To: design team. Subject: kick-off, small servo motor

Builders of labelling, dosing and pick-and-place machines ask us for a 100 W AC servo motor with a 40 mm flange, an absolute encoder and two flying leads. We sell it without gearbox or drive, 60,000 a year, from our own lines. Assembly must therefore suit automatic stations.

**Machine side.** 40 mm square flange; pilot 30 h7, 3 mm high; two M4 screws on a 46 mm circle, on one diagonal, driven from the motor's side; shaft 8 h6, reaching 25 mm past the mounting face. Motors stand side by side at 42 mm pitch. The body may reach 75 mm behind the mounting face and 36 mm above the axis, leads excepted. Mass without leads: 450 g at most.

**Duty.** 0.32 N m at 3,000 rpm, 1.11 N m for seconds, 6,500 rpm at most. The drive runs on 100 V and gives 1.6 A rms, 7.9 A crest at peak. The shaft bears 68.6 N radially at its middle and 58.8 N axially; bearings last 20,000 h at 3,000 rpm. Ratings apply on an aluminium plate of 250 x 250 x 6 mm.

**Position.** True to 5 arc minutes, with turns still counted when the machine is off (5 V supply, 3.6 V battery, RS-485).

**Environment.** Air of 0 to 40 °C, storage at -20 to 65 °C, IP65 apart from the shaft gap and the plugs.

**Leads.** At least 220 mm to Mini-Universal MATE-N-LOK plugs, four ways for power and nine for the encoder. Each withstands a 30 N pull.

**Cost.** 45 euros at the works, leads included.

We have presses, moulding, machining, coil winding, welding, casting and board assembly in house. Suppliers cover forgings, extrusions, rubber, springs, magnets, gears, heat treatment, plating and cable sets.

The designer's answer:

**Torque from a 37 mm stator**

The 40 mm frame fixes almost everything. With a wall round it, the stator can be 37 mm across, and the 75 mm of length must also hold two bearings and an encoder. I give the stack 27.3 mm. The rotor is 24 mm over its wrap in a 24.6 mm bore, so the gap is 0.3 mm. The shear there is 0.32 / (2π × 0.012² × 0.0273) = 13 kPa at rated torque and 45 kPa at peak, which magnets on the rotor's surface can give. The rotor drives the output directly.

I choose ten poles in twelve slots, with one coil on each tooth, because its end windings are short. The teeth are 3.3 mm wide. At an estimated 1.42 T they link 4 × 41 turns × 1.42 T × 87.4 mm² × 0.966 = 0.0197 Wb in each phase. Torque is then 1.5 × 5 × 0.0197 × 2.26 A = 0.33 N m at 1.6 A rms, and 1.17 N m at 7.9 A crest before saturation; I expect about 1.13 N m with it. At 6,500 rpm the back voltage is 1.73 × 0.0197 × 3,403 = 116 V crest between leads, under the 141 V that a rectified 100 V supply gives.

The real fight is over copper. A one-piece stator wound by needle needs open slots and fills perhaps 40% of them. I split the core instead: a star of teeth, joined by 0.36 mm bridges at the bore, and a yoke ring pressed over it. Coils are wound in layers on loose bobbins and pushed on from outside. The 41 turns of 0.315 mm wire fill 62% of the window.

Resistance between leads is 5.5 ohm, so rated torque loses 1.5 × 5.5 × 1.56² = 20 W cold and about 27.4 W hot, with some 4 W more in iron and bearings. At an estimated 1.3 K/W for the plate, the frame reaches 40 + 1.3 × 31.4 = 81 °C. The winding, at about 1.2 K/W from the frame, reaches 114 °C. At 40% fill the copper would lose over 42 W and the winding would pass 150 °C, too hot for polyester slot film rated at 130 °C. The split core stays.

Each bobbin is two PBT mouldings and two channels of 0.25 mm polyester film. Taped, they leave a surface path of at least 1.5 mm from wire to stack. A ring board behind the coils joins them in star, on pins moulded into the rear bobbin ends. Epoxy, poured under vacuum, fills the slots, carries heat to the housing and buries the joints.

**A housing that lets a key past**

The M4 screws sit on the frame's diagonal, 23 mm from the axis, and must be driven from behind. Two corners are therefore scooped at 3.6 mm radius round the 7 mm screw heads, from the flange to the rear. That leaves 0.9 mm of wall over the stator.

A shrink fit that still grips when hot, with both tolerance bands, could reach 0.08 mm: 71,000 × 0.08 / 37 = 154 MPa on average and more in the thin wall, against a yield of about 160 MPa. So the stator slides in on epoxy. Peak torque shears that bond with only 0.02 MPa.

An extruded frame could follow the scoops, but not the full flange before them. It would need a separate front plate and another joint between bearing seat and stator bore. I die-cast flange, frame and cable pad in one piece, which serves the cost aim at 60,000 a year. The pilot and flange are turned on the finished bore. Zinc would cast well too, but an estimated 73 g of aluminium A380 would become about 180 g and take the motor to some 500 g, over the limit. The rear bracket is die-cast in the same alloy.

**Bearings and the optical gap**

The radial load acts 12.5 mm before the mounting face; the bearings' middles lie 3.5 and 46 mm behind it. The front one carries 68.6 × 58.5 / 42.5 = 94 N and the rear one 26 N. The encoder sits behind, so the rear bearing locates the rotor and takes the thrust. The front one floats on a wave washer with about 17 N.

The rear 6 x 17 x 6 bearing sees 0.56 × 25.8 + 1.58 × 75.8 = 134 N. With a rating of 2.26 kN it lasts (2,260 / 134)³ × 10⁶ / 180,000, or over 26,000 h. At the washer's nominal 20 N it is still 23,900 h. The front 9 x 20 x 6 bearing needs a rating of 1.45 kN for 20,000 h, which goes on its purchase specification. Both have C3 clearance, because tight, warm inner rings use some of it up. The front bearing's boss stands inside the end windings, which saves length.

The shaft is C45, turned and ground. Its weakest section, an 8.6 mm relief under the front bearing's rear edge, sees 17 MPa in bending and 9 MPa in shear. Tripled for the groove's notch, these combine to 69 MPa; C45 endures about 250. The magnets are bonded and wrapped with glass tape. At 6,500 rpm each 1.5 g magnet pulls with 0.0015 × 0.0106 × 681² = 7 N on 70 mm² of bond.

A single magnetic chip on the axis would be the cheapest encoder, but its error is commonly tens of arc minutes. I take an optical reader over a 26 mm glass disc. Centred to 0.003 mm on a track of 10.7 mm radius, the disc adds one arc minute. A small ring magnet in the hub lets a second sensor count turns on the battery. The board can run some 13 K above the frame at its socket, 94 °C, so its parts are of 105 °C grades or better.

**Two leads and a sealed body**

An upright power lead would stack bush, anchor and turning cores above the pad. I lay it flat under a 10.4 mm cap, pointing toward the shaft. The encoder lead leaves a clamp that slopes 20 degrees the same way. A hexagonal ferrule crimped on each jacket sits in a closed pocket with matching flanks, so pull, push and twist do not reach the joints.

Rubber closes the seams: O-rings at the bracket and the encoder cover, a moulded gasket under the lid, a bush under the encoder's clamp, and one piece that is both cap gasket and cable bush. Covers, cap and clamp are moulded in glass-filled PBT, which suits this volume and the cost aim.

**Building and opening it**

Coils go onto the star, then the yoke and ring board; this stator slides into the housing. The power cores enter by a window, are soldered while the bore is open, and the winding is potted. The rotor, already carrying both bearings and the bracket, goes in from behind. Encoder, cover and finished encoder lead follow. Its board plug passes through the cable gland, and 70 mm of cores lie in a loop, so the plug can be handled outside. Six screws free the lid for service. A new encoder board needs its zero stored again. A potted stator is replaced with its housing.

**Check against the brief**

- Flange, pilot, screws, shaft: met, with 40 mm, 30 h7 x 3, a 46 mm circle and 8 h6 x 25.
- Pitch: met, 40.1 mm wide over the label, under 42.
- Length: met, 67.6 mm over the screw heads, under 75. Height: met, 32.2 mm at the cap, under 36.
- Mass: about 400 g by estimate; to be weighed.
- Torque at the given currents: to be tested. The margin is only about 2%. A shortfall needs a longer stack; 7.4 mm of length are free.
- Peak torque for seconds: not shown. Some 350 W would warm the 26 g of copper by 34 K a second, and the film from 114 to 130 °C in half a second. What the potting takes up must be worked out before release; wire and film may need a higher class.
- Speed: the voltage allows 6,500 rpm at light torque; to be tested.
- Shaft loads: met in the shaft, 69 of 250 MPa. Bearing life: met behind, 23,900 h or more for 20,000; in front it depends on the specified rating.
- Heat on the given plate, and air and storage temperatures: to be tested. A plate of 200 x 200 x 6 mm would leave the encoder socket no margin, and smaller ones need less torque.
- Position to 5 arc minutes and the turn count: to be tested. A forward pull above the preload shifts the disc by the rear bearing's end play, an estimated 0.14 mm at most; the reader's permitted gap has to be checked for it.
- 5 V, battery and RS-485: wired to the encoder board, but its reader, turn sensor and circuits aren't drawn yet and must be designed.
- IP65 of the body: to be tested. The shaft gap has no lip.
- Leads: about 245 and 250 mm for 220, met. The 30 N pull: to be tested.
- Automatic stations: missed in part. Coils, cores and rotor suit them, but the power cores are laid and soldered, and the encoder lead threaded, by hand. Before housing and cover are released for tooling, both leads need connections at the motor that a station can push home. Whether these fit under the 36 mm limit, and what they add to the cost, is still open. The model doesn't have these push-home connections yet.
- 45 euros: not costed; parts and labour must be priced before tooling is ordered. The one-piece casting, stamped cores, mouldings and combined gasket serve it.

There is no brake and no temperature sensor in the winding. A hanging load needs holding from outside, and the drive must work out overload from the current.

design.py (build123d, millimetres) builds the pieces and their assembly, and ends with product, the parts list, where each made piece names the folder of its shop programs. Its other words: bodies: what moves as one, the first standing still; joins: how the copies of a body hold; joints: a tree, each at 0 in the pose drawn; flexible: thin and springy; cables: drawn only; order: each copy with the way it comes from, and how far; show: about six seconds of the product at work; stands: false if it is held, hung or bolted down; mounted: what a wall, door or bench holds; yearly: how many are made in a year; spec: the ratings, loads, sizes and flows of such a product; drives: what moves each axis; tolerances: datums, sizes and fits that matter, by piece. Part 1 of 2:

FILE: design.py
"""AC servo motor, 100 W, 40 mm flange: ten poles in twelve slots, with an absolute encoder and two flying leads.

Pieces on the motor's axis are drawn with z along the shaft, from the mounting face rearward, and y toward the leads.
"""
from functools import cache
from math import cos, radians, sin, tan

from build123d import *


# Mounting face: 40 mm servo flange, pilot 30 h7, two M4 screws on PCD 46, shaft 8 h6
FRAME, CORNER_R, EAR, FLANGE_CHAMFER = 40, 2, 5, 0.4
MOUNT_PCD, MOUNT_HOLE, MOUNT_ANGLE = 46, 4.3, 45
PILOT_D, PILOT_H, SHAFT_HOLE = 30, 3, 10.5
SHAFT_D, SHAFT_OUT = 8, 25
SCOOP_R, SCOOP_FLARE, SCOOP_WALL, CREASE, LIP_R = 3.6, 3, 1, 12.2, 0.4
HALF = FRAME / 2
CHAMFER, LEAD_IN = 0.3, 0.5
DRAFT = 0.5

# Screw holes: clearance; pitch and tap drill by thread size
M2_CLEAR, M3_CLEAR, TAPPING_CLEAR, TAPPING_PILOT = 2.3, 3.4, 2.4, 1.75
PITCH = {1.6: 0.35, 2: 0.4, 2.5: 0.45, 3: 0.5}
TAP_DRILL = {1.6: 1.25, 2: 1.6, 2.5: 2.05, 3: 2.5}
WASHER_D, WASHER_T = 4.4, 0.5

# Stator: a star of teeth, joined at their shoes by thin bridges. The coils are wound in layers on loose bobbins and pushed onto the teeth
# from outside; a yoke ring then closes the slots. 5.5 ohm from lead to lead; the bridges' leakage counted, and with the magnets at 100 C,
# it gives 0.328 N m at 1.6 A rms and 1.13 N m at 7.9 A crest
STATOR_D, STATOR_BORE, STATOR_PLAY = 37, 24.6, 0.06
LAMINATION, LAMINATIONS, STACK_FRONT = 0.35, 78, 9
STACK = LAMINATION * LAMINATIONS
STACK_MIDDLE, STACK_REAR = STACK_FRONT + STACK / 2, STACK_FRONT + STACK
SLOTS, TOOTH_W, TOOTH_ROOT, TOOTH_END, SLOT_BACK = 12, 3.3, 12.85, 16.8, 16.3
SLOT_PITCH = 360 / SLOTS
SHOE_W, BRIDGE_W, BRIDGE_L, YOKE_FIT, KEY_PLAY = 4.3, 0.36, 2, 0.02, 0.04
SLOT_R, TIP_R, ROOT_R = 2, 0.2, 0.15

# A bobbin is two moulded ends and two channels of film, which stand out past the stack and lap them; its window holds 42 turns in seven layers
LINER_T, LINER_LEGS, LINER_PAST, LINER_TRIM, BOBBIN_PLAY, BOBBIN_END_PLAY = 0.25, (1.6, 2.45), 1.5, 0.1, 0.06, 0.1
SADDLE_R, CHEEK_T, CHEEK_W, CHEEK_H = 0.5, 0.8, 2.4, (1.8, 2.5)
TAPE_T, TAPE_LAP = 0.06, 1.4
COIL_GAP, WIRE_D, TURNS = 0.24, 0.315, 41
BLOCK_W, BLOCK_OUT, BLOCK_H, PILLAR_W, PILLAR_H = 5.2, 18.1, 2.3, 1.3, 1.2
PIN_D, PIN_L, PIN_DEPTH, PIN_R, PIN_ANGLE, PIN_HOLE = 0.6, 4.2, 1.5, 17.15, 5, 0.8
LINER_IN, LINER_OUT, LINER_END = TOOTH_ROOT + TAPE_T, SLOT_BACK - TAPE_T - BOBBIN_PLAY, STACK / 2 + LINER_PAST
COIL_IN, COIL_OUT = LINER_IN + LINER_T, LINER_OUT - LINER_T
SADDLE_W, SADDLE_FOOT, SADDLE_TOP = TOOTH_W + BOBBIN_PLAY, STACK / 2 + BOBBIN_END_PLAY, LINER_END + SADDLE_R
BLOCK_TOP = LINER_END + BLOCK_H

# Connection board, and the potting that buries it
RING_BOARD_D, RING_BOARD_BORE, BOARD_T = 36.5, 28, 1
RING_BOARD_Z = STACK_MIDDLE + BLOCK_TOP + PILLAR_H
PHASE_ANGLES, PHASE_R, PHASE_HOLE = {"U": 135, "V": 165, "W": 195}, 16.8, 1
FILL_NOTCH_D, FILL_NOTCH_R = 3, 17.8
RESIN_MOUTH, RESIN_STEP, RESIN_TOP = 26.6, 40.7, 43.7

# Rotor: two rows of crowned magnets, staggered by half a cogging period, 0.07e-4 kg m2 in all
POLES, CORE_D, CORE_BORE, CORE_FIT, NIB_W, NIB_H = 10, 18.6, 10, 0.1, 0.5, 0.4
MAGNET_T, MAGNET_EDGE, MAGNET_ARC, MAGNET_END_PLAY, BOND = 2.57, 2.3, 32.5, 0.3, 0.03
MAGNET_L = STACK / 2 - MAGNET_END_PLAY
STAGGER, WRAP_T = 3, 0.1
MAGNET_TOP = CORE_D / 2 + BOND + MAGNET_T
BALANCE_D, BALANCE_T = 22, 1.5

# Bearings (bore, outside, width): the front one floats; the rear one locates the rotor, and lasts 26,000 h at 3000 rpm
# under the rated shaft loads and the preload (C 2.26 kN, P 134 N). Both have C3 clearance, for their tight and warm inner rings
FRONT_BEARING, FRONT_BEARING_Z, FRONT_SPLIT, FRONT_BALL = (9, 20, 6), 0.5, 12.4, 3.2
REAR_BEARING, REAR_BEARING_Z, REAR_SPLIT, REAR_BALL = (6, 17, 6), 43, 9.4, 3.5
JOURNAL_FIT, SEAT_PLAY = 0.006, 0.01
WAVE_D, WAVE_BORE, WAVE_T, WAVE_FITTED, WAVE_PRELOAD = 19.6, 15, 0.2, 0.85, 0.75
RETAINER_D, RETAINER_BORE, RETAINER_T, RETAINER_R, RETAINER_ANGLE = 25.6, 14.6, 2, 10.6, 90

# Shaft
STEP_Z, COLLAR_D, NECK_D, TAIL_D, SHAFT_END = -4, 11.5, 8.2, 5.98, 52.3
RELIEF_W, RELIEF_DEPTH, CENTRE_HOLE = 0.9, 0.2, 3
SHAFT_THREAD, SHAFT_DRILL, REAR_CENTRE = 5.6, 7.5, 4.2  # a 60 degree centre round the thread, as DIN 332 D
COLLAR_Z = FRONT_BEARING_Z + FRONT_BEARING[2]
CORE_SEAT_Z, CORE_SEAT_END = STACK_FRONT - BALANCE_T, STACK_REAR + BALANCE_T
REAR_BEARING_END = REAR_BEARING_Z + REAR_BEARING[2]

HOUSING_L = 49
PAD_TOP, PAD_FRONT, PAD_RAMP, PAD_FAR, PAD_DRAFT, PAD_BLEND = 21.8, 25.2, 60, 4.5, 3, 0.5
FLOOR_Z, BOSS_END, BOSS_D, CHAMBER_D, CHAMBER_Z, CORE_DRAFT = 2.8, 6.8, 24, 36, 7, 0.8
POCKET_D, UNDERCUT, UNDERCUT_L, MOUTH_L = 35.2, 0.12, 0.6, 0.5
POCKET_RIBS, POCKET_RIB, RIB_DRAFT, RIB_ROOT_R = 6, (1.6, 1.3), 6, 0.5
SEAT_FLOOR = FRONT_BEARING_Z - WAVE_FITTED
WINDOW, WINDOW_AT, WINDOW_DEPTH = (10, 5), (-7.3, 44.2), 8.5  # leads the phase wires in behind the terminal pins' tips
GROMMET_HEAD, GROMMET_GRIP, GROMMET_RIM, GROMMET_PITCH = 0.9, 0.1, 0.4, 2.4
BRACKET_PCD, BRACKET_ANGLE = 44, 135
COVER_SCREW_AT = (17.6, 10.3)
EARTH_AT = (-13, 39.2)
BRACKET_TAP, COVER_TAP, CAP_TAP, EARTH_TAP = (6.9, 7.9), (5.5, 6.4), (3.4, 4.05), (4.8, 5.6)  # depths of thread and drill

# Rear bracket
BRACKET_T, BRACKET_CORNER_R = 2, 3
BRACKET_REAR = HOUSING_L + BRACKET_T
SPIGOT_D, SPIGOT_BORE, SPIGOT_END, BRACKET_FLOOR, BRACKET_DRAFT = 36.98, 32.6, 45.6, 48, 5
GROOVE_D, GROOVE_Z, GROOVE_W = 35.45, 47.3, 1.35  # h9, for 15 to 29% of squeeze; it begins behind the cap's rear screw holes
HUB_HOLE, RECESS_D, RECESS_DEPTH, RETAINER_GAP, RIB_W = 12, 36.4, 0.8, 0.2, 4.4
RECESS_Z = BRACKET_REAR - RECESS_DEPTH
SPIGOT_RING, FACE_RING, CORD = 35, 34, 1

# Encoder: reflective disc and turn magnet on a hub, read from one board
HUB_NOSE_D, HUB_D, HUB_FLANGE_Z, HUB_FLANGE_T, HUB_BOSS_D, HUB_SCREW_HOLE = 8.4, 16, 52.7, 1.2, 11.8, 2.7
HUB_FACE = HUB_FLANGE_Z + HUB_FLANGE_T
DISC_D, DISC_BORE, DISC_T, TRACK_R = 26, 12, 0.7, 10.7  # the 26 mm disc of the iC-PZ2656 reader, 256 periods
TURN_MAGNET = (6, 10, 1.5)
BASE_D, BASE_WALL, BASE_H, BASE_PILOT_D, BASE_BORE, BASE_PILOT_H, GATE_FLAT = 33.4, 1.2, 6.9, 11.85, 9.4, 0.8, 16.35
POST_R, POST_IN, POST_W, POST_ANGLES, HEAD_HOLE = 14.9, 13.45, 4.2, (25, 155, 270), 4.6
DOWEL_R, DOWEL_D, DOWEL_HOLE, DOWEL_ANGLES = 14.6, 1.3, 1.5, (5, 235)
BOARD_D, BOARD_BORE, BOARD_HOLE, BOARD_SCREW = 33.4, 5.5, 1.8, 1.6
BOARD_Z = RECESS_Z + BASE_H
SOCKET, SOCKET_MOUTH, SOCKET_WAYS, PLUG_GRIP = (9, 5.35, 3), 15.7, 7, 0.04  # Molex Pico-Clasp, 1 mm pitch
SOCKET_HOOD, PLUG_LATCH = (4.5, 4, 4.5), (3.5, 2.5)

# Encoder cover, its cable clamp and its lid
COVER_REAR, COVER_PARTING, LIP_CUT = 64.6, 62.5, 12.9
TOWER_W, TOWER_TOP, TOWER_R = 25, 28.4, 0.8
LUG_AT, LUG_R, LUG_FRONT = (12.2, 22.6), 2.8, 57.3
NOTCH_R, NOTCH_DEPTH = 3, 4.3
SEAT_SLOPE, SEAT_Z, SEAT_END = 20, 56.6, 60.7
ROOM_R, FLANGE_R, COVER_WALL, DUCT_W, DUCT_TOP, DUCT_R = 17.4, 16.9, 1.6, 14.4, 25.2, 2.5
REBATE_W, REBATE_DEPTH, GASKET_W, GASKET_T = 1.1, 1.15, 0.85, 1.45
LID_LIP_PLAY, LID_LIP_W, LID_LIP_H = 0.2, 0.9, 1.7
ROOM_DRAFT, CORING_D, CORE_PIN, CORE_PIN_AT = 1, 5, (2.2, 6.2), (10.4, 17.7)
SEAT_WALL, GLAND, GLAND_ANGLE, BUSH_H, BUSH_SQUEEZE = 3.2, (12.8, 8), SEAT_SLOPE + 1, 1.5, 0.3
LID_SCREW, LID_PILOT, CLAMP_SCREW, CLAMP_PILOT = 6.5, 6, 8, 6.3  # lengths and depths
CLAMP_T, CLAMP_REAR, CLAMP_FRONT, CLAMP_SCREW_X, CLAMP_SINK = 3.6, 4.3, 5.7, 8.9, (4.8, 1.1)
LID_T, CROWN_R, CROWN_H = 1.2, 17.5, 1.7
CROWN_ROOM, SHIELD_D, SHIELD_T = (16, 1.6), 31, 0.5
ENCODER_CABLE, ENCODER_CORE, SHIELD_WIRE = 5.2, 0.8, 1.6

# A ferrule on each jacket, crimped to a hexagon (across its flats), lies in a six-sided pocket and takes its lead's pull, push and twist
ENCODER_FERRULE, POWER_FERRULE, FERRULE_L, FERRULE_PLAY = 6.4, 7.6, 1.8, 0.15

# Power cap: x along the motor, z up from the pad
CAP_AT, CAP_L, CAP_W, CAP_H, CAP_CORNER_R = (-8, 38.5), 20.6, 23, 10.4, 1.8
CAP_BEVEL, CAP_EDGE_R, CAP_WALL, CAP_DRAFT = (3, 2.5), 0.6, 1.5, 1
CAP_SCREWS_X, CAP_SCREW_Y, CAP_SEAT, CAP_POCKET_W = (-4.6, 7.5), 9, 6.7, 5.4
CAP_BOSS_D, CAP_FOOT_D, CAP_LIFT, CAP_GASKET_T = 5.4, 3.3, 0.78, 1
POWER_CABLE, POWER_CORE, POWER_CABLE_Z = 5.6, 1.5, 4
NOSE_W, NOSE_H, NOSE_L = 12, 9.2, 2.7
NECK_R, NECK_SQUEEZE, ANCHOR_W, ANCHOR_RIB, ANCHOR_ARCH = 4.2, 0.25, 13.2, 1.3, 5.8
BUSH_END = -CAP_L / 2 + CAP_WALL
FERRULE_X = BUSH_END + ANCHOR_RIB + FERRULE_PLAY
ANCHOR_END = FERRULE_X + FERRULE_L + FERRULE_PLAY + ANCHOR_RIB
DIMPLE_AT, DIMPLE_D = (-6, 0), 2
LUG_T, LUG_TURN, LUG_RISE, LUG_BARREL = 0.4, 90, 20, (2.6, 5)
LABEL, LABEL_AT, LABEL_R = (32.2, 13.6, 0.1), (1.7, 24.4), 0.5

# Plugs: Mini-Universal MATE-N-LOK, 4.14 mm pitch
PLUG_PITCH, PLUG_RIM, PLUG_BODY_L, PLUG_L, SILO = 4.14, 1.5, 14.8, 24, 3.7
CONTACT_Z, CONTACT_SEAT, THROAT_D, THROAT_L = 2, 13, 1.8, 1.5
POWER_PLUG_AT, POWER_PLUG_TURN, POWER_PLUG_ROLL = (-1.2, -99.6), -17, 187
ENCODER_PLUG_AT, ENCODER_PLUG_TURN, ENCODER_PLUG_ROLL = (-42.4, -140.6), -32, 26
SLEEVE_WALL = 0.35
POWER_SLEEVE = (15.5, 10, 4)  # length on the jacket, length on the cores, bore there
ENCODER_SLEEVE, SLEEVE_BEND = (22, 18.5, 3.4), 14

BELOW = (Align.CENTER, Align.CENTER, Align.MAX)
ABOVE = (Align.CENTER, Align.CENTER, Align.MIN)


def polar(r, angle):
    return r * cos(radians(angle)), r * sin(radians(angle))


def turned(point, angle):
    return tuple(Vector(point).rotate(Axis.Z, angle))[:2]


def slope(length, angle):
    return length * tan(radians(angle))


MOUNT_HOLES = [polar(MOUNT_PCD / 2, MOUNT_ANGLE + turn) for turn in (0, 180)]
BRACKET_SCREWS = [polar(BRACKET_PCD / 2, BRACKET_ANGLE + turn) for turn in (0, 180)]
COVER_SCREWS = [(i * COVER_SCREW_AT[0], j * COVER_SCREW_AT[1]) for i, j in ((1, 1), (-1, 1), (-1, -1), (1, -1))]
CORE_PINS = [(i * CORE_PIN_AT[0], j * CORE_PIN_AT[1]) for i in (1, -1) for j in (1, -1)]
LID_SCREWS = [(i * LUG_AT[0], LUG_AT[1]) for i in (1, -1)]
RETAINER_SCREWS = [polar(RETAINER_R, RETAINER_ANGLE + turn) for turn in (0, 120, 240)]
POSTS = [polar(POST_R, angle) for angle in POST_ANGLES]
DOWELS = [polar(DOWEL_R, angle) for angle in DOWEL_ANGLES]
CAP_SCREWS = [(x, j * CAP_SCREW_Y) for x in CAP_SCREWS_X for j in (-1, 1)]
CLAMP_SCREWS = [(i * CLAMP_SCREW_X, 0) for i in (-1, 1)]

CAP_PLANE = Plane((CAP_AT[0], PAD_TOP, CAP_AT[1]), x_dir=(0, 0, 1), z_dir=(0, 1, 0))
EARTH_PLANE = Plane((EARTH_AT[0], PAD_TOP, EARTH_AT[1]), x_dir=(0, 0, 1), z_dir=(0, 1, 0))
WINDOW_PLANE = Plane((WINDOW_AT[0], PAD_TOP, WINDOW_AT[1]), x_dir=(1, 0, 0), z_dir=(0, 1, 0))
SEAT_PLANE = Plane((0, TOWER_TOP - slope(SEAT_END - SEAT_Z, SEAT_SLOPE), SEAT_Z), x_dir=(1, 0, 0), z_dir=(0, *polar(1, -SEAT_SLOPE)))


def outline(points, plane=Plane.XY):
    """A closed outline through (x, y), or (x, y, radius) where the corner is rounded."""
    with BuildSketch(plane) as sketch:
        with BuildLine():
            Polyline([point[:2] for point in points], close=True)
        make_face()
        rounded = [point for point in points if len(point) == 3]
        for radius in dict.fromkeys(point[2] for point in rounded):
            corners = sketch.vertices()
            fillet([min(corners, key=lambda v: (v.X - x) ** 2 + (v.Y - y) ** 2) for x, y, r in rounded if r == radius], radius)
    return sketch.sketch


def section(points):
    """The half section (r, z) of a round piece."""
    return outline(points, Plane.XZ)


def annulus(outside, bore, z=0):
    with BuildSketch(Plane.XY.offset(z)) as sketch:
        Circle(outside / 2)
        Circle(bore / 2, mode=Mode.SUBTRACT)
    return sketch.sketch


def tapped(d, thread, drill, flat=False):
    """Half section of a blind tapped hole that enters at z = 0 and runs toward -z."""
    r = TAP_DRILL[d] / 2
    return section([(0, 0), (d / 2, 0), (d / 2, -thread), (r, -thread), (r, -drill), (0, -drill - (0 if flat else slope(r, 20)))])


@cache
def tapped_hole(d, thread, drill, flat=False):
    with BuildPart() as hole:
        revolve(tapped(d, thread, drill, flat), Axis.Z)
    return hole.part


# ---------------------------------------------------------------- housing and bracket

@cache
def frame_outline(corner_r, lips=True):
    """The square frame, scooped at two corners so that a key reaches the mounting screws."""
    centre = Vector(MOUNT_HOLES[0])
    root = centre + Vector(polar(SCOOP_R, -MOUNT_ANGLE - SCOOP_FLARE))
    lip = root + Vector(polar(SCOOP_WALL, MOUNT_ANGLE - SCOOP_FLARE))
    side = [(root.X, root.Y), (lip.X, lip.Y), (HALF, CREASE), (HALF + 1, CREASE)]
    with BuildSketch() as scoop:
        with BuildLine():
            Polyline(*side, (HALF + 1, HALF + 1), *[(y, x) for x, y in reversed(side)])
            ThreePointArc(root, centre - Vector(polar(SCOOP_R, MOUNT_ANGLE)), (root.Y, root.X))
        make_face()
        if not lips:
            with Locations((centre.X, LIP_CUT), (LIP_CUT, centre.Y)):
                Rectangle(EAR, EAR, align=Align.MIN)
    with BuildSketch() as frame:
        RectangleRounded(FRAME, FRAME, corner_r)
        with PolarLocations(0, 2):
            add(scoop.sketch, mode=Mode.SUBTRACT)
        if lips:
            fillet([v for v in frame.vertices() if abs(Vector(v).length - lip.length) < 0.001], LIP_R)
    return frame.sketch


@cache
def housing_body(stock=0):
    """Flange, frame and cap pad, with machining stock on both ends and on the pad."""
    foot, top = HALF - CORNER_R, PAD_TOP + stock
    with BuildPart() as body:
        with BuildSketch(Plane.XY.offset(-stock)):
            RectangleRounded(FRAME, FRAME, CORNER_R)
        extrude(amount=EAR + stock)
        chamfer(body.edges().group_by(Axis.Z)[0], FLANGE_CHAMFER + stock)
        with BuildSketch(Plane.XY.offset(EAR)):
            add(frame_outline(CORNER_R))
        extrude(amount=HOUSING_L - EAR + stock)
        with BuildPart():
            lean, ramp = slope(top - foot, PAD_DRAFT), lambda y: PAD_FRONT + (y - PAD_TOP) / slope(1, PAD_RAMP)
            extrude(outline([(-HALF, foot), (PAD_FAR + 4 * lean, foot), (PAD_FAR, top), (lean - HALF, top)]), HOUSING_L + stock, dir=(0, 0, 1))
            extrude(outline([(foot, ramp(foot)), (top, ramp(top)), (top, 2 * HOUSING_L), (foot, 2 * HOUSING_L)], Plane.YZ), FRAME, both=True, mode=Mode.INTERSECT)
        on_top = body.edges().filter_by_position(Axis.Y, HALF - 0.01, HALF + 0.01)
        fillet(on_top.filter_by_position(Axis.Z, PAD_FRONT - 2, HOUSING_L - 1).filter_by_position(Axis.X, -foot, 2 * PAD_FAR), PAD_BLEND)
    return body.part


# The cored pocket round the front bearing boss stays as cast
POCKET = [(BOSS_D / 2, BOSS_END), (BOSS_D / 2 + 0.4, FLOOR_Z, 1), (POCKET_D / 2 - 0.3, FLOOR_Z, 1), (POCKET_D / 2, CHAMBER_Z)]
FRONT_SEAT_D = FRONT_BEARING[1] + SEAT_PLAY
PILOT = [(PILOT_D / 2 - CHAMFER, -PILOT_H), (PILOT_D / 2, CHAMFER - PILOT_H), (PILOT_D / 2, 0)]
FRONT_SEAT = [(FRONT_SEAT_D / 2 + LEAD_IN, BOSS_END), (FRONT_SEAT_D / 2, BOSS_END - LEAD_IN), (FRONT_SEAT_D / 2, SEAT_FLOOR), (SHAFT_HOLE / 2, SEAT_FLOOR)]
STATOR_SEAT = [(STATOR_D / 2 + CHAMFER, HOUSING_L), (STATOR_D / 2, HOUSING_L - MOUTH_L), (STATOR_D / 2, STACK_FRONT + 2 * UNDERCUT_L),
               (STATOR_D / 2 + UNDERCUT, STACK_FRONT + UNDERCUT_L), (STATOR_D / 2 + UNDERCUT, STACK_FRONT), (CHAMBER_D / 2, STACK_FRONT), (CHAMBER_D / 2, CHAMBER_Z)]


def ribbed_room(points):
    """A round room that takes in the pocket. Its ribs stand between the coils and key the potting, which backs up the stator's bond."""
    (w, h), foot = POCKET_RIB, FLOOR_Z - 1
    lean = slope(h + 1, RIB_DRAFT)
    with BuildPart() as rib:
        extrude(outline([(-w / 2 - lean, foot), (w / 2 + lean, foot), (w / 2, FLOOR_Z + h, 0.6), (-w / 2, FLOOR_Z + h, 0.6)], Plane.XZ.offset(1 - BOSS_D / 2)),
                (POCKET_D - BOSS_D) / 2 + 2, dir=(0, 1, 0))
    with BuildPart() as room:
        revolve(section(points), Axis.Z)
        with PolarLocations(0, POCKET_RIBS, SLOT_PITCH / 2):
            add(rib.part, mode=Mode.SUBTRACT)
        fillet(room.edges(Select.NEW), RIB_ROOT_R)
    return room.part


def make_housing():
    with BuildPart() as housing:
        add(housing_body())
        revolve(section([(0, -PILOT_H), *PILOT, (0, 0)]), Axis.Z)
        add(ribbed_room([(0, -PILOT_H), (SHAFT_HOLE / 2, -PILOT_H), *reversed(FRONT_SEAT), *POCKET, *reversed(STATOR_SEAT), (0, HOUSING_L)]), mode=Mode.SUBTRACT)
        with BuildSketch(WINDOW_PLANE):
            SlotOverall(*WINDOW)
        extrude(amount=-WINDOW_DEPTH, mode=Mode.SUBTRACT)
        with Locations(MOUNT_HOLES):
            Cylinder(MOUNT_HOLE / 2, EAR, align=ABOVE, mode=Mode.SUBTRACT)
        with Locations(Plane.XY.offset(HOUSING_L)):
            with Locations(BRACKET_SCREWS):
                add(tapped_hole(3, *BRACKET_TAP), mode=Mode.SUBTRACT)
            with Locations(COVER_SCREWS):
                add(tapped_hole(2, *COVER_TAP), mode=Mode.SUBTRACT)
        with Locations(CAP_PLANE):
            with Locations(CAP_SCREWS):
                add(tapped_hole(2, *CAP_TAP, flat=True), mode=Mode.SUBTRACT)
        with Locations(EARTH_PLANE):
            add(tapped_hole(2, *EARTH_TAP, flat=True), mode=Mode.SUBTRACT)
    return housing.part


REAR_SEAT_D, REAR_BOSS_END = REAR_BEARING[1] + SEAT_PLAY, REAR_BEARING_Z + RETAINER_GAP
SPIGOT = [(SPIGOT_D / 2 - CHAMFER, SPIGOT_END), (SPIGOT_D / 2, SPIGOT_END + LEAD_IN), (SPIGOT_D / 2, HOUSING_L)]
REAR_SEAT = [(REAR_SEAT_D / 2 + CHAMFER, REAR_BOSS_END), (REAR_SEAT_D / 2, REAR_BOSS_END + CHAMFER), (REAR_SEAT_D / 2, REAR_BEARING_END), (HUB_HOLE / 2, REAR_BEARING_END)]


def bracket_pockets():
    """Three cored pockets between the bearing boss and the spigot; the ribs between them take the encoder's screws."""
    with BuildPart() as pockets:
        with BuildSketch(Plane.XY.offset(BRACKET_FLOOR)) as floor:
            lean = slope(BRACKET_FLOOR - SPIGOT_END, BRACKET_DRAFT)
            add(annulus(SPIGOT_BORE - 2 * lean, RETAINER_D + 2 * lean + 0.2))
            for angle in POST_ANGLES:
                with PolarLocations(POST_R, 1, angle):
                    Rectangle(2 * RIB_W, RIB_W + 2 * lean, mode=Mode.SUBTRACT)
            fillet(floor.vertices(), 1)
        extrude(amount=BRACKET_FLOOR - SPIGOT_END + 1, dir=(0, 0, -1), taper=-BRACKET_DRAFT)
        fillet(pockets.edges().group_by(Axis.Z)[-1], 0.8)
    return pockets.part


REAR_BOSS = [(RETAINER_D / 2 - 0.2, REAR_BOSS_END), (RETAINER_D / 2, SPIGOT_END)]


def make_rear_bracket():
    with BuildPart() as bracket:
        with BuildSketch(Plane.XY.offset(HOUSING_L)):
            add(frame_outline(BRACKET_CORNER_R))
        extrude(amount=BRACKET_T)
        revolve(section([(0, REAR_BOSS_END), *REAR_BOSS, *SPIGOT, (0, HOUSING_L)]), Axis.Z)
        add(bracket_pockets(), mode=Mode.SUBTRACT)
        extrude(annulus(FRAME, GROOVE_D, GROOVE_Z), GROOVE_W, mode=Mode.SUBTRACT)
        revolve(section([(0, REAR_BOSS_END), *REAR_SEAT, (HUB_HOLE / 2, RECESS_Z - CHAMFER), (HUB_HOLE / 2 + CHAMFER, RECESS_Z), (RECESS_D / 2, RECESS_Z),
                         (RECESS_D / 2, BRACKET_REAR), (0, BRACKET_REAR)]), Axis.Z, mode=Mode.SUBTRACT)
        with Locations(Plane.XY.offset(BRACKET_REAR)):
            for places, d in ((BRACKET_SCREWS, M3_CLEAR), (COVER_SCREWS + RETAINER_SCREWS, M2_CLEAR), (POSTS, BOARD_SCREW)):
                with Locations(places):
                    Hole(d / 2)
    return bracket.part


def make_bearing_retainer():
    """It bears on the outer ring alone, and stays clear of the bracket's boss however narrow the bearing."""
    with BuildPart() as retainer:
        extrude(annulus(RETAINER_D, RETAINER_BORE), RETAINER_T)
        with Locations(RETAINER_SCREWS):
            Hole(2 / 2)
    return retainer.part


# ---------------------------------------------------------------- stator

def mirrored(half):
    return [*half, *[(-x, *rest) for x, *rest in reversed(half)]]


def all_round(points):
    """One tooth's share of an outline, repeated for all twelve."""
    return [(*turned((x, y), angle), *radius) for angle in TEETH for x, y, *radius in points]


TEETH = [k * SLOT_PITCH for k in range(SLOTS)]
BRIDGE_END = turned((-BRIDGE_L / 2, STATOR_BORE / 2 + BRIDGE_W), -SLOT_PITCH / 2)
STAR = all_round(mirrored([(*BRIDGE_END, TIP_R), (SHOE_W / 2, TOOTH_ROOT, TIP_R), (TOOTH_W / 2, TOOTH_ROOT, ROOT_R), (TOOTH_W / 2, TOOTH_END, TIP_R)]))
KEYWAY = mirrored([((TOOTH_W + KEY_PLAY) / 2, SLOT_BACK, ROOT_R), ((TOOTH_W + KEY_PLAY) / 2, TOOTH_END - YOKE_FIT / 2, ROOT_R)])
YOKE_BORE = all_round([(slope(SLOT_BACK, SLOT_PITCH / 2), SLOT_BACK, SLOT_R), *KEYWAY])
SLOT_BOTTOM = SLOT_BACK / cos(radians(SLOT_PITCH / 2))
PINS = [polar(PIN_R, 90 + side * PIN_ANGLE) for side in (-1, 1)]
PIN_FEET = [(*place, BLOCK_TOP - PIN_DEPTH) for place in PINS]
PHASE_PADS = [polar(PHASE_R, angle) for angle in PHASE_ANGLES.values()]
FILL_ANGLES = [angle + SLOT_PITCH / 2 for angle in TEETH if angle + SLOT_PITCH / 2 not in PHASE_ANGLES.values()]


def make_stator_lamination():
    """The star of teeth. Its bridges keep the bore round and the potting out of it."""
    with BuildPart() as lamination:
        with BuildSketch():
            add(outline(STAR))
            Circle(STATOR_BORE / 2, mode=Mode.SUBTRACT)
        extrude(amount=LAMINATION)
    return lamination.part


def make_yoke_lamination():
    """Pressed over the wound star; each tooth's end stands in a keyway."""
    with BuildPart() as lamination:
        with BuildSketch():
            Circle((STATOR_D - STATOR_PLAY) / 2)
            add(outline(YOKE_BORE), mode=Mode.SUBTRACT)
        extrude(amount=LAMINATION)
    return lamination.part


def coil_side(y):
    """How far a full winding reaches from its tooth's centre line, at the distance y from the axis."""
    return slope(y, SLOT_PITCH / 2) - COIL_GAP / 2


def coil_turn(y, side):
    """One turn round the bobbin."""
    build = side - SADDLE_W / 2 - LINER_T
    with BuildSketch(Plane.XZ.offset(-y)) as turn:
        RectangleRounded(2 * side, 2 * (SADDLE_TOP + build), SADDLE_R + build)
    return turn.sketch


def winding(grow=0):
    """The full winding's outside."""
    with BuildPart() as full:
        loft([coil_turn(y, coil_side(y) + grow) for y in (COIL_IN, COIL_OUT)], ruled=True)
    return full.part


OUTWARD = (Align.CENTER, Align.MIN, Align.MIN)
LINER_PLACES = [Plane((side * SADDLE_W / 2, LINER_IN, 0), x_dir=(0, 1, 0), z_dir=(side, 0, 0)).location for side in (-1, 1)]
LINER_W = LINER_OUT - LINER_IN


@cache
def make_slot_liner():
    """A channel of film: its web lies on the tooth's flank, one leg on the shoe and the other under the yoke."""
    inner, outer = LINER_LEGS
    with BuildPart() as liner:
        extrude(outline([(0, inner), (0, 0, 2 * LINER_T), (LINER_W, 0, 2 * LINER_T), (LINER_W, outer), (LINER_W - LINER_T, outer),
                         (LINER_W - LINER_T, LINER_T, LINER_T), (LINER_T, LINER_T, LINER_T), (LINER_T, inner)], Plane.XZ), LINER_END, both=True)
    return liner.part


@cache
def make_insulator():
    """The bobbin's front end: a saddle between two cheeks. The outer cheek passes through the yoke's keyway."""
    with BuildPart() as insulator:
        extrude(outline(mirrored([(SADDLE_W / 2, SADDLE_FOOT), (SADDLE_W / 2, SADDLE_TOP, SADDLE_R)]), Plane.XZ.offset(-COIL_IN)), COIL_OUT - COIL_IN, dir=(0, 1, 0))
        for y, height in zip((COIL_IN - CHEEK_T, COIL_OUT), CHEEK_H):
            with Locations((0, y, SADDLE_FOOT)):
                Box(CHEEK_W, CHEEK_T, SADDLE_TOP - SADDLE_FOOT + height, align=OUTWARD)
    return insulator.part


@cache
def terminal_insulator_body():
    with BuildPart() as body:
        add(make_insulator())
        with Locations((0, COIL_OUT, BLOCK_TOP)):
            Box(BLOCK_W, BLOCK_OUT - COIL_OUT, PILLAR_H, align=OUTWARD, mode=Mode.SUBTRACT)
        for width, foot, height in ((BLOCK_W, LINER_END, BLOCK_H), (PILLAR_W, BLOCK_TOP, PILLAR_H)):
            with Locations((0, COIL_OUT, foot)):
                Box(width, BLOCK_OUT - COIL_OUT, height, align=OUTWARD)
    return body.part


def make_terminal_insulator():
    """The bobbin's rear end: its outer cheek is a block, moulded over the two pins, with a pillar that carries the connection board."""
    with BuildPart() as insulator:
        add(terminal_insulator_body())
        with Locations(PIN_FEET):
            Cylinder(PIN_D / 2, PIN_DEPTH, align=ABOVE, mode=Mode.SUBTRACT)
    return insulator.part


def make_terminal_pin():
    """Its foot is knurled, and drawn plain"""
    with BuildPart() as terminal:
        Cylinder(PIN_D / 2, PIN_L, align=ABOVE)
        chamfer(terminal.edges().sort_by(Axis.Z)[-1], PIN_D / 4)
    return terminal.part


@cache
def make_coil():
    """One tooth's winding, laid in layers; each end is wrapped three times round its pin and soldered. Its turns are one solid"""
    with BuildPart() as coil:
        add(winding())
        extrude(coil_turn(COIL_IN, SADDLE_W / 2 + LINER_T), COIL_OUT - COIL_IN, dir=(0, 1, 0), mode=Mode.SUBTRACT)
        with Locations(LINER_PLACES):
            add(make_slot_liner(), mode=Mode.SUBTRACT)
        with Locations([(*place, BLOCK_TOP) for place in PINS]):
            Cylinder(PIN_D / 2 + WIRE_D, 3 * WIRE_D, align=ABOVE)
            with Locations((0, 0, 0.7 * WIRE_D)):
                Cylinder(WIRE_D / 2, PIN_R - COIL_OUT, rotation=(90, 0, 0), align=ABOVE)
            Cylinder(PIN_D / 2, 3 * WIRE_D, align=ABOVE, mode=Mode.SUBTRACT)
    return coil.part


def tape_side():
    """Section of the tape in the slot: over the coil, and turned down behind both legs of the liner."""
    inner, outer = LINER_IN - TAPE_T, LINER_OUT + TAPE_T
    hems = [coil_side(LINER_IN) - TAPE_LAP, coil_side(LINER_OUT) - TAPE_LAP]
    return [(hems[0], inner), (coil_side(inner) + TAPE_T, inner), (coil_side(outer) + TAPE_T, outer), (hems[1], outer),
            (hems[1], LINER_OUT), (coil_side(LINER_OUT), LINER_OUT), (coil_side(LINER_IN), LINER_IN), (hems[0], LINER_IN)]


def make_coil_tape():
    """Parts each coil from its neighbours and shuts its liners: every way from wire to stack is 1.5 mm long or more, and potted."""
    with BuildPart() as tape:
        add(winding(TAPE_T))
        add(winding(), mode=Mode.SUBTRACT)
        for side in (-1, 1):
            extrude(outline([(side * x, y) for x, y in tape_side()]), LINER_END, both=True)
    return tape.part


def wound_bobbin():
    """The room that a taped bobbin takes from the potting, its liners trimmed to their largest."""
    with BuildPart() as room:
        add(winding(TAPE_T))
        extrude(outline(mirrored([(coil_side(y) + TAPE_T, y) for y in (LINER_IN - LINER_TRIM, LINER_OUT + LINER_TRIM)])), LINER_END + LINER_TRIM, both=True)
        add(terminal_insulator_body())
        add(make_insulator(), rotation=(0, 180, 0))
        with Locations([(*place, BLOCK_TOP) for place in PINS]):
            Cylinder(PIN_D / 2 + WIRE_D + 0.02, PILLAR_H, align=ABOVE)
            Cylinder(PIN_D / 2, PIN_L - PIN_DEPTH, align=ABOVE)
            Cylinder(WIRE_D, PIN_R - COIL_OUT, rotation=(90, 0, 0), align=OUTWARD)
    return room.part


def make_stator_resin():
    """Poured under vacuum from the open rear, round a stepped mandrel that stands in the bearing seat. It runs through the board's notches and down
    the slots, leads the coils' heat into the housing, and buries board, pins and joints. Its thin films are left out"""
    bore, mouth = STATOR_BORE / 2, RESIN_MOUTH / 2
    with BuildPart() as resin:
        add(ribbed_room([(bore, BOSS_END), *POCKET, (CHAMBER_D / 2, CHAMBER_Z), (CHAMBER_D / 2, STACK_FRONT), (STATOR_D / 2, STACK_FRONT), (STATOR_D / 2, RESIN_TOP),
                         (mouth, RESIN_TOP), (mouth, RESIN_STEP), (bore, RESIN_STEP)]))
        with BuildSketch(Plane.XY.offset(STACK_FRONT)):
            Circle(HALF)
            with PolarLocations(0, SLOTS, SLOT_PITCH / 2):
                add(outline(mirrored([(BRIDGE_L / 2, STATOR_BORE / 2 + BRIDGE_W, TIP_R), (BRIDGE_L / 2, SLOT_BOTTOM - 0.3), (COIL_GAP, SLOT_BOTTOM - 0.1)])), mode=Mode.SUBTRACT)
        extrude(amount=STACK, mode=Mode.SUBTRACT)
        with Locations((0, 0, STACK_MIDDLE)):
            with PolarLocations(0, SLOTS):
                add(wound_bobbin(), mode=Mode.SUBTRACT)
        extrude(Plane.XY.offset(RING_BOARD_Z) * ring_board_outline(), BOARD_T, mode=Mode.SUBTRACT)
    return resin.part


def ring_board_outline():
    """Notched over nine slots, for the potting to run in and the air to leave; the fixture that turns the phase pads to the window grips it there."""
    with BuildSketch() as board:
        add(annulus(RING_BOARD_D, RING_BOARD_BORE))
        with Locations([polar(FILL_NOTCH_R, angle) for angle in FILL_ANGLES]):
            Circle(FILL_NOTCH_D / 2, mode=Mode.SUBTRACT)
    return board.sketch


def make_connection_board():
    with BuildPart() as board:
        with BuildSketch():
            add(ring_board_outline())
            for places, d in ((all_round(PINS), PIN_HOLE), (PHASE_PADS, PHASE_HOLE)):
                with Locations(places):
                    Circle(d / 2, mode=Mode.SUBTRACT)
        extrude(amount=BOARD_T)
    return board.part


# ---------------------------------------------------------------- rotor

def shaft_front():
    """Half section from the tip to the collar."""
    r, journal = SHAFT_D / 2, (FRONT_BEARING[0] + JOURNAL_FIT) / 2
    return [(r - LEAD_IN, -SHAFT_OUT), (r, LEAD_IN - SHAFT_OUT), (r, STEP_Z), (journal, STEP_Z + LEAD_IN), (journal, COLLAR_Z), (COLLAR_D / 2, COLLAR_Z)]


def shaft_rear():
    """Half section from the encoder's end to the collar."""
    tail, journal, seat = TAIL_D / 2, (REAR_BEARING[0] + JOURNAL_FIT) / 2, (CORE_BORE + CORE_FIT) / 2
    return [(tail - CHAMFER, SHAFT_END), (tail, SHAFT_END - CHAMFER), (tail, REAR_BEARING_END), (journal, REAR_BEARING_END - CHAMFER), (journal, REAR_BEARING_Z),
            (NECK_D / 2, REAR_BEARING_Z), (NECK_D / 2, CORE_SEAT_END + 1), (seat, CORE_SEAT_END), (seat, CORE_SEAT_Z), (COLLAR_D / 2, CORE_SEAT_Z)]


# Grinding reliefs at the three shoulders: diameter of the seat, and where the groove begins
RELIEFS = [(FRONT_BEARING[0], COLLAR_Z - RELIEF_W), (CORE_BORE, CORE_SEAT_Z), (REAR_BEARING[0], REAR_BEARING_Z)]


def make_shaft():
    """The seat of the core and the balance rings is straight-knurled, and drawn plain over its crests"""
    with BuildPart() as shaft:
        revolve(section([(0, slope(CENTRE_HOLE / 2, 60) - SHAFT_OUT), (CENTRE_HOLE / 2, -SHAFT_OUT), *shaft_front(), *reversed(shaft_rear()), (0, SHAFT_END)]), Axis.Z)
        for d, z in RELIEFS:
            extrude(annulus(COLLAR_D, d - 2 * RELIEF_DEPTH, z), RELIEF_W, mode=Mode.SUBTRACT)
        with Locations((0, 0, SHAFT_END)):
            add(tapped_hole(2.5, SHAFT_THREAD, SHAFT_DRILL), mode=Mode.SUBTRACT)
            Cone(0, REAR_CENTRE / 2, slope(REAR_CENTRE / 2, 60), align=BELOW, mode=Mode.SUBTRACT)
    return shaft.part


def make_rotor_lamination():
    with BuildPart() as lamination:
        with BuildSketch():
            Circle(CORE_D / 2)
            with PolarLocations(CORE_D / 2, POLES):
                RectangleRounded(2 * NIB_H, NIB_W, TIP_R)
            Circle(CORE_BORE / 2, mode=Mode.SUBTRACT)
        extrude(amount=LAMINATION)
    return lamination.part


def magnet_section():
    inner, half = CORE_D / 2 + BOND, MAGNET_ARC / 2
    with BuildSketch() as magnet:
        with BuildLine():
            seat = ThreePointArc(polar(inner, -half), (inner, 0), polar(inner, half))
            crown = ThreePointArc(polar(inner + MAGNET_EDGE, -half), (MAGNET_TOP, 0), polar(inner + MAGNET_EDGE, half))
            Line(seat @ 0, crown @ 0)
            Line(seat @ 1, crown @ 1)
        make_face()
    return magnet.sketch


def make_magnet():
    with BuildPart() as magnet:
        extrude(magnet_section(), MAGNET_L, dir=(0, 0, 1))
    return magnet.part


def row_turn(z):
    return STAGGER if z > STACK_MIDDLE - LAMINATION / 2 else 0


def make_magnet_wrap():
    """Glass tape over the crowns; its resin fills the valleys between them."""
    with BuildPart() as wrap:
        for row in (0, 1):
            with BuildSketch(Plane.XY.offset(row * STACK / 2)):
                Circle(MAGNET_TOP + WRAP_T)
                Circle(CORE_D / 2 + BOND + MAGNET_EDGE + 0.1, mode=Mode.SUBTRACT)
                with PolarLocations(0, POLES, row * STAGGER + 180 / POLES):
                    add(magnet_section(), mode=Mode.SUBTRACT)
            extrude(amount=STACK / 2)
    return wrap.part


def chamfered_ring(bore, outside, width, inner=CHAMFER, outer=CHAMFER):
    with BuildPart() as ring:
        extrude(annulus(outside, bore), width)
        for d, size in ((bore, inner), (outside, outer)):
            if size:
                chamfer([e for e in ring.edges().filter_by(GeomType.CIRCLE) if abs(e.radius - d / 2) < 0.001], size)
    return ring.part


def make_balance_ring():
    """The finished rotor is balanced by drilling into it."""
    with BuildPart() as ring:
        extrude(annulus(BALANCE_D, CORE_BORE), BALANCE_T)
    return ring.part


def ball_row(bearing, ball):
    with BuildPart() as row:
        with Locations((0, 0, bearing[2] / 2)):
            Torus(sum(bearing[:2]) / 4, ball / 2)
    return row.part


def inner_ring(bearing, split_d, ball):
    """The balls and their cage are drawn as one ring on the inner race"""
    with BuildPart() as ring:
        add(chamfered_ring(bearing[0], split_d, bearing[2], outer=0))
        add(ball_row(bearing, ball))
    return ring.part


def outer_ring(bearing, split_d, ball):
    """With its two shields."""
    with BuildPart() as ring:
        add(chamfered_ring(split_d + 0.1, *bearing[1:], inner=0))
        add(ball_row(bearing, ball + 0.06), mode=Mode.SUBTRACT)
    return ring.part


def make_front_bearing_inner_ring():
    return inner_ring(FRONT_BEARING, FRONT_SPLIT, FRONT_BALL)


def make_front_bearing_outer_ring():
    return outer_ring(FRONT_BEARING, FRONT_SPLIT, FRONT_BALL)


def make_rear_bearing_inner_ring():
    return inner_ring(REAR_BEARING, REAR_SPLIT, REAR_BALL)


def make_rear_bearing_outer_ring():
    return outer_ring(REAR_BEARING, REAR_SPLIT, REAR_BALL)

def make_wave_washer():
    """Three waves, drawn higher than their gap by the preload."""
    rise = WAVE_FITTED + WAVE_PRELOAD - WAVE_T
    with BuildPart() as washer:
        with BuildLine(mode=Mode.PRIVATE):
            rims = [Spline([(*polar(d / 2, a), rise * (1 - cos(radians(3 * a))) / 2) for a in range(0, 360, 15)], periodic=True) for d in (WAVE_D, WAVE_BORE)]
        extrude(Face.make_surface_from_curves(*[rim.edge() for rim in rims]), WAVE_T, dir=(0, 0, 1))
    return washer.part


def o_ring(bore):
    with BuildPart() as ring:
        Torus((bore + CORD) / 2, CORD / 2)
    return ring.part


def make_spigot_o_ring():
    return o_ring(SPIGOT_RING)


def make_cover_o_ring():
    return o_ring(FACE_RING)


# ---------------------------------------------------------------- encoder

HUB_TOP, MAGNET_SEAT_D = HUB_FACE + TURN_MAGNET[2], TURN_MAGNET[1] + 0.1
HUB_NOSE = [(HUB_NOSE_D / 2 - 0.2, REAR_BEARING_END), (HUB_NOSE_D / 2, REAR_BEARING_END + 0.2), (HUB_NOSE_D / 2, HUB_FLANGE_Z), (HUB_D / 2, HUB_FLANGE_Z)]
HUB_BOSS = [(HUB_BOSS_D / 2 - 0.2, HUB_TOP), (HUB_BOSS_D / 2, HUB_TOP - 0.2), (HUB_BOSS_D / 2, HUB_FACE), (HUB_D / 2, HUB_FACE)]
HUB_BORE = [(REAR_BEARING[0] / 2 + CHAMFER, REAR_BEARING_END), (REAR_BEARING[0] / 2, REAR_BEARING_END + CHAMFER), (REAR_BEARING[0] / 2, HUB_FLANGE_Z), (HUB_SCREW_HOLE / 2, HUB_FLANGE_Z)]
HUB_RECESS = [(MAGNET_SEAT_D / 2 + 0.2, HUB_TOP), (MAGNET_SEAT_D / 2, HUB_TOP - 0.2), (MAGNET_SEAT_D / 2, HUB_FACE), (HUB_SCREW_HOLE / 2, HUB_FACE)]


def make_encoder_hub():
    """Its screw draws its nose against the rear bearing's inner ring."""
    with BuildPart() as hub:
        revolve(section([*HUB_NOSE, *reversed(HUB_BOSS), *HUB_RECESS, *reversed(HUB_BORE)]), Axis.Z)
    return hub.part


def make_code_disc():
    """It floats 0.1 mm on the hub's boss: on the running motor its track is centred under a camera to 0.003 mm, one minute of arc, before the bond is cured."""
    return chamfered_ring(DISC_BORE, DISC_D, DISC_T, inner=0.15, outer=0.1)


def make_turn_magnet():
    return chamfered_ring(*TURN_MAGNET, inner=0, outer=0.2)


def make_encoder_base():
    """A cup that carries the board, keeps dust off the disc and forms the inner wall of the O-ring's groove."""
    lean = slope(BASE_H, DRAFT)
    with BuildPart() as base:
        revolve(section([(BASE_BORE / 2, -BASE_PILOT_H), (BASE_PILOT_D / 2 - 0.2, -BASE_PILOT_H), (BASE_PILOT_D / 2, 0.2 - BASE_PILOT_H), (BASE_PILOT_D / 2, 0), (BASE_D / 2, 0),
                         (BASE_D / 2 - lean, BASE_H), (BASE_D / 2 - BASE_WALL, BASE_H), (BASE_D / 2 - BASE_WALL - lean, BASE_WALL, 0.5), (BASE_BORE / 2 + 0.05, BASE_WALL)]), Axis.Z)
        for r, angles, width in ((POST_IN, POST_ANGLES, POST_W), (DOWEL_R - DOWEL_D / 2 - 0.3, DOWEL_ANGLES, DOWEL_D + 0.6)):
            with BuildSketch():
                for angle in angles:
                    with PolarLocations(r, 1, angle):
                        Rectangle(BASE_D / 2 - BASE_WALL / 2 - r, width, align=(Align.MIN, Align.CENTER))
            extrude(amount=BASE_H, taper=DRAFT)
        with Locations([(*place, BASE_H) for place in DOWELS]):
            Cone(DOWEL_D / 2, DOWEL_D / 2 - 0.08, BOARD_T + 0.3, align=ABOVE)
        # The posts are forks round their screws, open toward the disc
        with BuildSketch():
            for angle in POST_ANGLES:
                with PolarLocations(POST_R - BOARD_HOLE / 2, 1, angle):
                    SlotCenterToCenter(BOARD_HOLE, BOARD_HOLE)
        extrude(amount=BASE_H, taper=-DRAFT, mode=Mode.SUBTRACT)
        with Locations(RETAINER_SCREWS):
            Cone(HEAD_HOLE / 2, HEAD_HOLE / 2 + 0.05, BASE_WALL, align=ABOVE, mode=Mode.SUBTRACT)
        # A flat keeps the gate's scar off the O-ring
        split(bisect_by=Plane((GATE_FLAT, 0, 0), z_dir=(1, 0, slope(1, DRAFT))), keep=Keep.BOTTOM)
    return base.part


def make_encoder_board():
    with BuildPart() as board:
        with BuildSketch():
            add(annulus(BOARD_D, BOARD_BORE))
            for places, d in ((POSTS, BOARD_HOLE), (DOWELS, DOWEL_HOLE)):
                with Locations(places):
                    Circle(d / 2, mode=Mode.SUBTRACT)
        extrude(amount=BOARD_T)
    return board.part


def socket_key(grip=0):
    """The keyed section that the socket and its plug share."""
    with BuildSketch(Plane.XZ) as key:
        with Locations((0, SOCKET[2] / 2)):
            Rectangle(SOCKET[0] - 1.4, SOCKET[2] - 1)
            Rectangle(*PLUG_LATCH, align=(Align.CENTER, Align.MIN))
            with Locations((0, -0.45)):
                Rectangle(SOCKET[0] - 0.8 + grip, 1)
    return key.sketch


def make_encoder_socket():
    with BuildPart() as socket:
        for size in (SOCKET, SOCKET_HOOD):
            Box(*size, align=(Align.CENTER, Align.MAX, Align.MIN))
        extrude(socket_key(), 3, mode=Mode.SUBTRACT)
    return socket.part


def make_board_plug():
    """Its latch enters the socket's hood, and is drawn as a plain block"""
    with BuildPart() as plug:
        extrude(socket_key(PLUG_GRIP), 3)
        with Locations((0, 0, SOCKET[2] / 2)):
            Box(SOCKET[0], 2, SOCKET[2] - 0.6, align=(Align.CENTER, Align.MIN, Align.CENTER))
            Box(PLUG_LATCH[0], 2, PLUG_LATCH[1], align=OUTWARD)
        with Locations(Plane.XZ.offset(-2)):
            with Locations((0, SOCKET[2] / 2)):
                with GridLocations(1, 1, SOCKET_WAYS, 1):
                    Cylinder(0.43, 1, align=ABOVE, mode=Mode.SUBTRACT)
    return plug.part


# ---------------------------------------------------------------- encoder cover, lid and clamp

def tower_outline():
    return outline([(-TOWER_W / 2, HALF - 1), (TOWER_W / 2, HALF - 1), (TOWER_W / 2, TOWER_TOP, TOWER_R), (-TOWER_W / 2, TOWER_TOP, TOWER_R)])


def lug_outline():
    x, top = LUG_AT[0] + LUG_R, LUG_AT[1] + LUG_R
    return outline([(-x, HALF - 1.5), (x - 2, HALF - 1.5), (x, HALF + 0.5), (x, top, LUG_R), (-x, top, LUG_R)])


def lid_outline():
    with BuildSketch() as lid:
        add(frame_outline(CORNER_R, lips=False))
        add(tower_outline())
        add(lug_outline())
    return lid.sketch


def room_outline(grow):
    """The cover's mouth: round over the encoder, with a duct up to the cable."""
    with BuildSketch() as room:
        Circle(ROOM_R + grow)
        with Locations((0, DUCT_TOP / 2)):
            RectangleRounded(DUCT_W + 2 * grow, DUCT_TOP + 2 * grow, DUCT_R + grow)
        fillet([v for v in room.vertices() if abs(Vector(v).length - ROOM_R - grow) < 0.001 and v.Y > 1], 2 - grow)
    return room.sketch


def core_pin():
    """Cores out the thick corners, from either face."""
    with BuildPart() as hole:
        Cone(CORE_PIN[0] / 2 - slope(CORE_PIN[1], 2 * DRAFT), CORE_PIN[0] / 2, CORE_PIN[1], align=BELOW)
    return hole.part


def cover_room():
    """What the mould's core forms."""
    floor = BRACKET_REAR + COVER_WALL
    lean = slope(COVER_REAR - floor, DRAFT)
    with BuildPart() as room:
        with BuildSketch(Plane.XY.offset(COVER_REAR)):
            add(room_outline(0))
        extrude(amount=COVER_REAR - floor, dir=(0, 0, -1), taper=ROOM_DRAFT)
        split(bisect_by=SEAT_PLANE.offset(-SEAT_WALL), keep=Keep.BOTTOM)
        with BuildSketch(Plane.XY.offset(COVER_REAR)):
            add(room_outline(REBATE_W))
        extrude(amount=-REBATE_DEPTH)
        with Locations((0, 0, BRACKET_REAR)):
            Cone(FLANGE_R, FLANGE_R + lean / 2, COVER_WALL, align=ABOVE)
        with Locations(Plane.XY.offset(COVER_REAR)):
            with Locations(BRACKET_SCREWS):
                Cone(CORING_D / 2 - 2 * lean, CORING_D / 2, COVER_REAR - floor - NOTCH_DEPTH, align=BELOW)
            with Locations(COVER_SCREWS):
                Cone(M2_CLEAR / 2, M2_CLEAR / 2 + lean, COVER_REAR - BRACKET_REAR, align=BELOW)
            with Locations(CORE_PINS):
                add(core_pin())
            with Locations(LID_SCREWS):
                Cylinder(TAPPING_PILOT / 2, LID_PILOT, align=BELOW)
    return room.part


def screw_notch():
    """Room for the head of a bracket screw, open to the corner."""
    with BuildPart() as notch:
        for z, r in ((BRACKET_REAR, NOTCH_R), (BRACKET_REAR + NOTCH_DEPTH, NOTCH_R - slope(NOTCH_DEPTH, 2 * DRAFT))):
            with BuildSketch(Plane.XY.offset(z)):
                with Locations((-NOTCH_R, NOTCH_R)):
                    RectangleRounded(2 * (r + NOTCH_R), 2 * (r + NOTCH_R), r)
        loft(ruled=True)
    return notch.part


def gland():
    """The bush's tapered seat, steep enough for an upright slide to form it. Its throat, 10.3 x 5.5, passes the board plug of the finished lead."""
    with BuildPart() as seat:
        with BuildSketch():
            SlotOverall(*GLAND)
        extrude(amount=-SEAT_WALL, taper=GLAND_ANGLE)
    return seat.part


@cache
def moulded_cover():
    with BuildPart() as cover:
        with BuildSketch(Plane.XY.offset(COVER_PARTING)):
            add(frame_outline(CORNER_R))
        extrude(amount=COVER_PARTING - BRACKET_REAR, dir=(0, 0, -1), taper=DRAFT)
        for shape, front in ((tower_outline(), BRACKET_REAR), (lug_outline(), LUG_FRONT)):
            with BuildSketch(Plane.XY.offset(COVER_PARTING)):
                add(shape)
            extrude(amount=COVER_PARTING - front, dir=(0, 0, -1), taper=DRAFT)
        with BuildSketch(Plane.XY.offset(COVER_PARTING)):
            add(lid_outline())
        extrude(amount=COVER_REAR - COVER_PARTING)
        split(bisect_by=SEAT_PLANE, keep=Keep.BOTTOM)
        with Locations(BRACKET_SCREWS[0]):
            add(screw_notch(), mode=Mode.SUBTRACT)
        with Locations(Location(BRACKET_SCREWS[1], 180)):
            add(screw_notch(), mode=Mode.SUBTRACT)
        add(cover_room(), mode=Mode.SUBTRACT)
        with Locations([Pos(*place, BRACKET_REAR) * Rot(180, 0, 0) for place in CORE_PINS]):
            add(core_pin(), mode=Mode.SUBTRACT)
        with Locations(SEAT_PLANE):
            add(gland(), mode=Mode.SUBTRACT)
    return cover.part


def make_encoder_cover():
    with BuildPart() as cover:
        add(moulded_cover())
        with Locations(SEAT_PLANE):
            with Locations(CLAMP_SCREWS):
                Hole(TAPPING_PILOT / 2, CLAMP_PILOT)
    return cover.part


def make_lid_gasket():
    """Of 50 Shore A, so that the warm lid bows too little between its screws to lift off it."""
    with BuildPart() as gasket:
        with BuildSketch():
            add(room_outline(REBATE_W - 0.1))
            add(room_outline(REBATE_W - 0.1 - GASKET_W), mode=Mode.SUBTRACT)
        extrude(amount=GASKET_T)
    return gasket.part


def make_cover_lid():
    """Its lip enters the cover's mouth and is the inner wall of the gasket's groove."""
    with BuildPart() as lid:
        extrude(room_outline(-LID_LIP_PLAY), -LID_LIP_H)
        chamfer(lid.edges().group_by(Axis.Z)[0], CHAMFER)
        extrude(room_outline(-LID_LIP_PLAY - LID_LIP_W), -LID_LIP_H, mode=Mode.SUBTRACT)
        extrude(lid_outline(), LID_T)
        revolve(section([(0, LID_T), (CROWN_R + 0.3, LID_T), (CROWN_R, LID_T + CROWN_H, 0.4), (0, LID_T + CROWN_H)]), Axis.Z)
        revolve(section([(0, 0), (CROWN_ROOM[0] + 0.3, 0), (*CROWN_ROOM, 0.4), (0, CROWN_ROOM[1])]), Axis.Z, mode=Mode.SUBTRACT)
        with Locations(COVER_SCREWS + LID_SCREWS):
            Hole(TAPPING_CLEAR / 2)
    return lid.part


def make_magnetic_shield():
    with BuildPart() as shield:
        Cylinder(SHIELD_D / 2, SHIELD_T, align=ABOVE)
    return shield.part


def ferrule_room():
    with BuildPart() as room:
        with BuildSketch():
            RegularPolygon((ENCODER_FERRULE + FERRULE_PLAY) / 2 + slope(FERRULE_L, CAP_DRAFT), 6, major_radius=False)
        extrude(amount=FERRULE_L, taper=CAP_DRAFT)
    return room.part


def make_cable_clamp():
    """Lies on the cover's sloping seat; its front face stands upright."""
    lean = slope(CLAMP_T, 3)
    with BuildPart() as clamp:
        with BuildSketch():
            with Locations((0, (CLAMP_FRONT - CLAMP_REAR) / 2)):
                Rectangle(TOWER_W, CLAMP_FRONT + CLAMP_REAR)
        with BuildSketch(Plane.XY.offset(CLAMP_T)):
            front = CLAMP_FRONT - slope(CLAMP_T, SEAT_SLOPE)
            with Locations((0, (front - CLAMP_REAR + lean) / 2)):
                Rectangle(TOWER_W - 2 * lean, front + CLAMP_REAR - lean)
        loft(ruled=True)
        fillet(clamp.edges() - clamp.edges().group_by(Axis.Z)[0], 0.6)
        add(ferrule_room(), mode=Mode.SUBTRACT)
        with Locations(Plane.XY.offset(CLAMP_T)):
            Cone(ENCODER_CABLE / 2 + 0.1, ENCODER_CABLE / 2 + 0.4, CLAMP_T - FERRULE_L, align=BELOW, mode=Mode.SUBTRACT)
            with Locations(CLAMP_SCREWS):
                CounterBoreHole(TAPPING_CLEAR / 2, CLAMP_SINK[0] / 2, CLAMP_SINK[1])
    return clamp.part


def make_encoder_bush():
    """Clamp and ferrule wedge it onto the jacket."""
    with BuildPart() as bush:
        for amount, taper in ((-BUSH_H, GLAND_ANGLE), (BUSH_SQUEEZE, 45)):
            with BuildSketch():
                SlotOverall(*GLAND)
            extrude(amount=amount, taper=taper)
        Hole(ENCODER_CABLE / 2)
    return bush.part
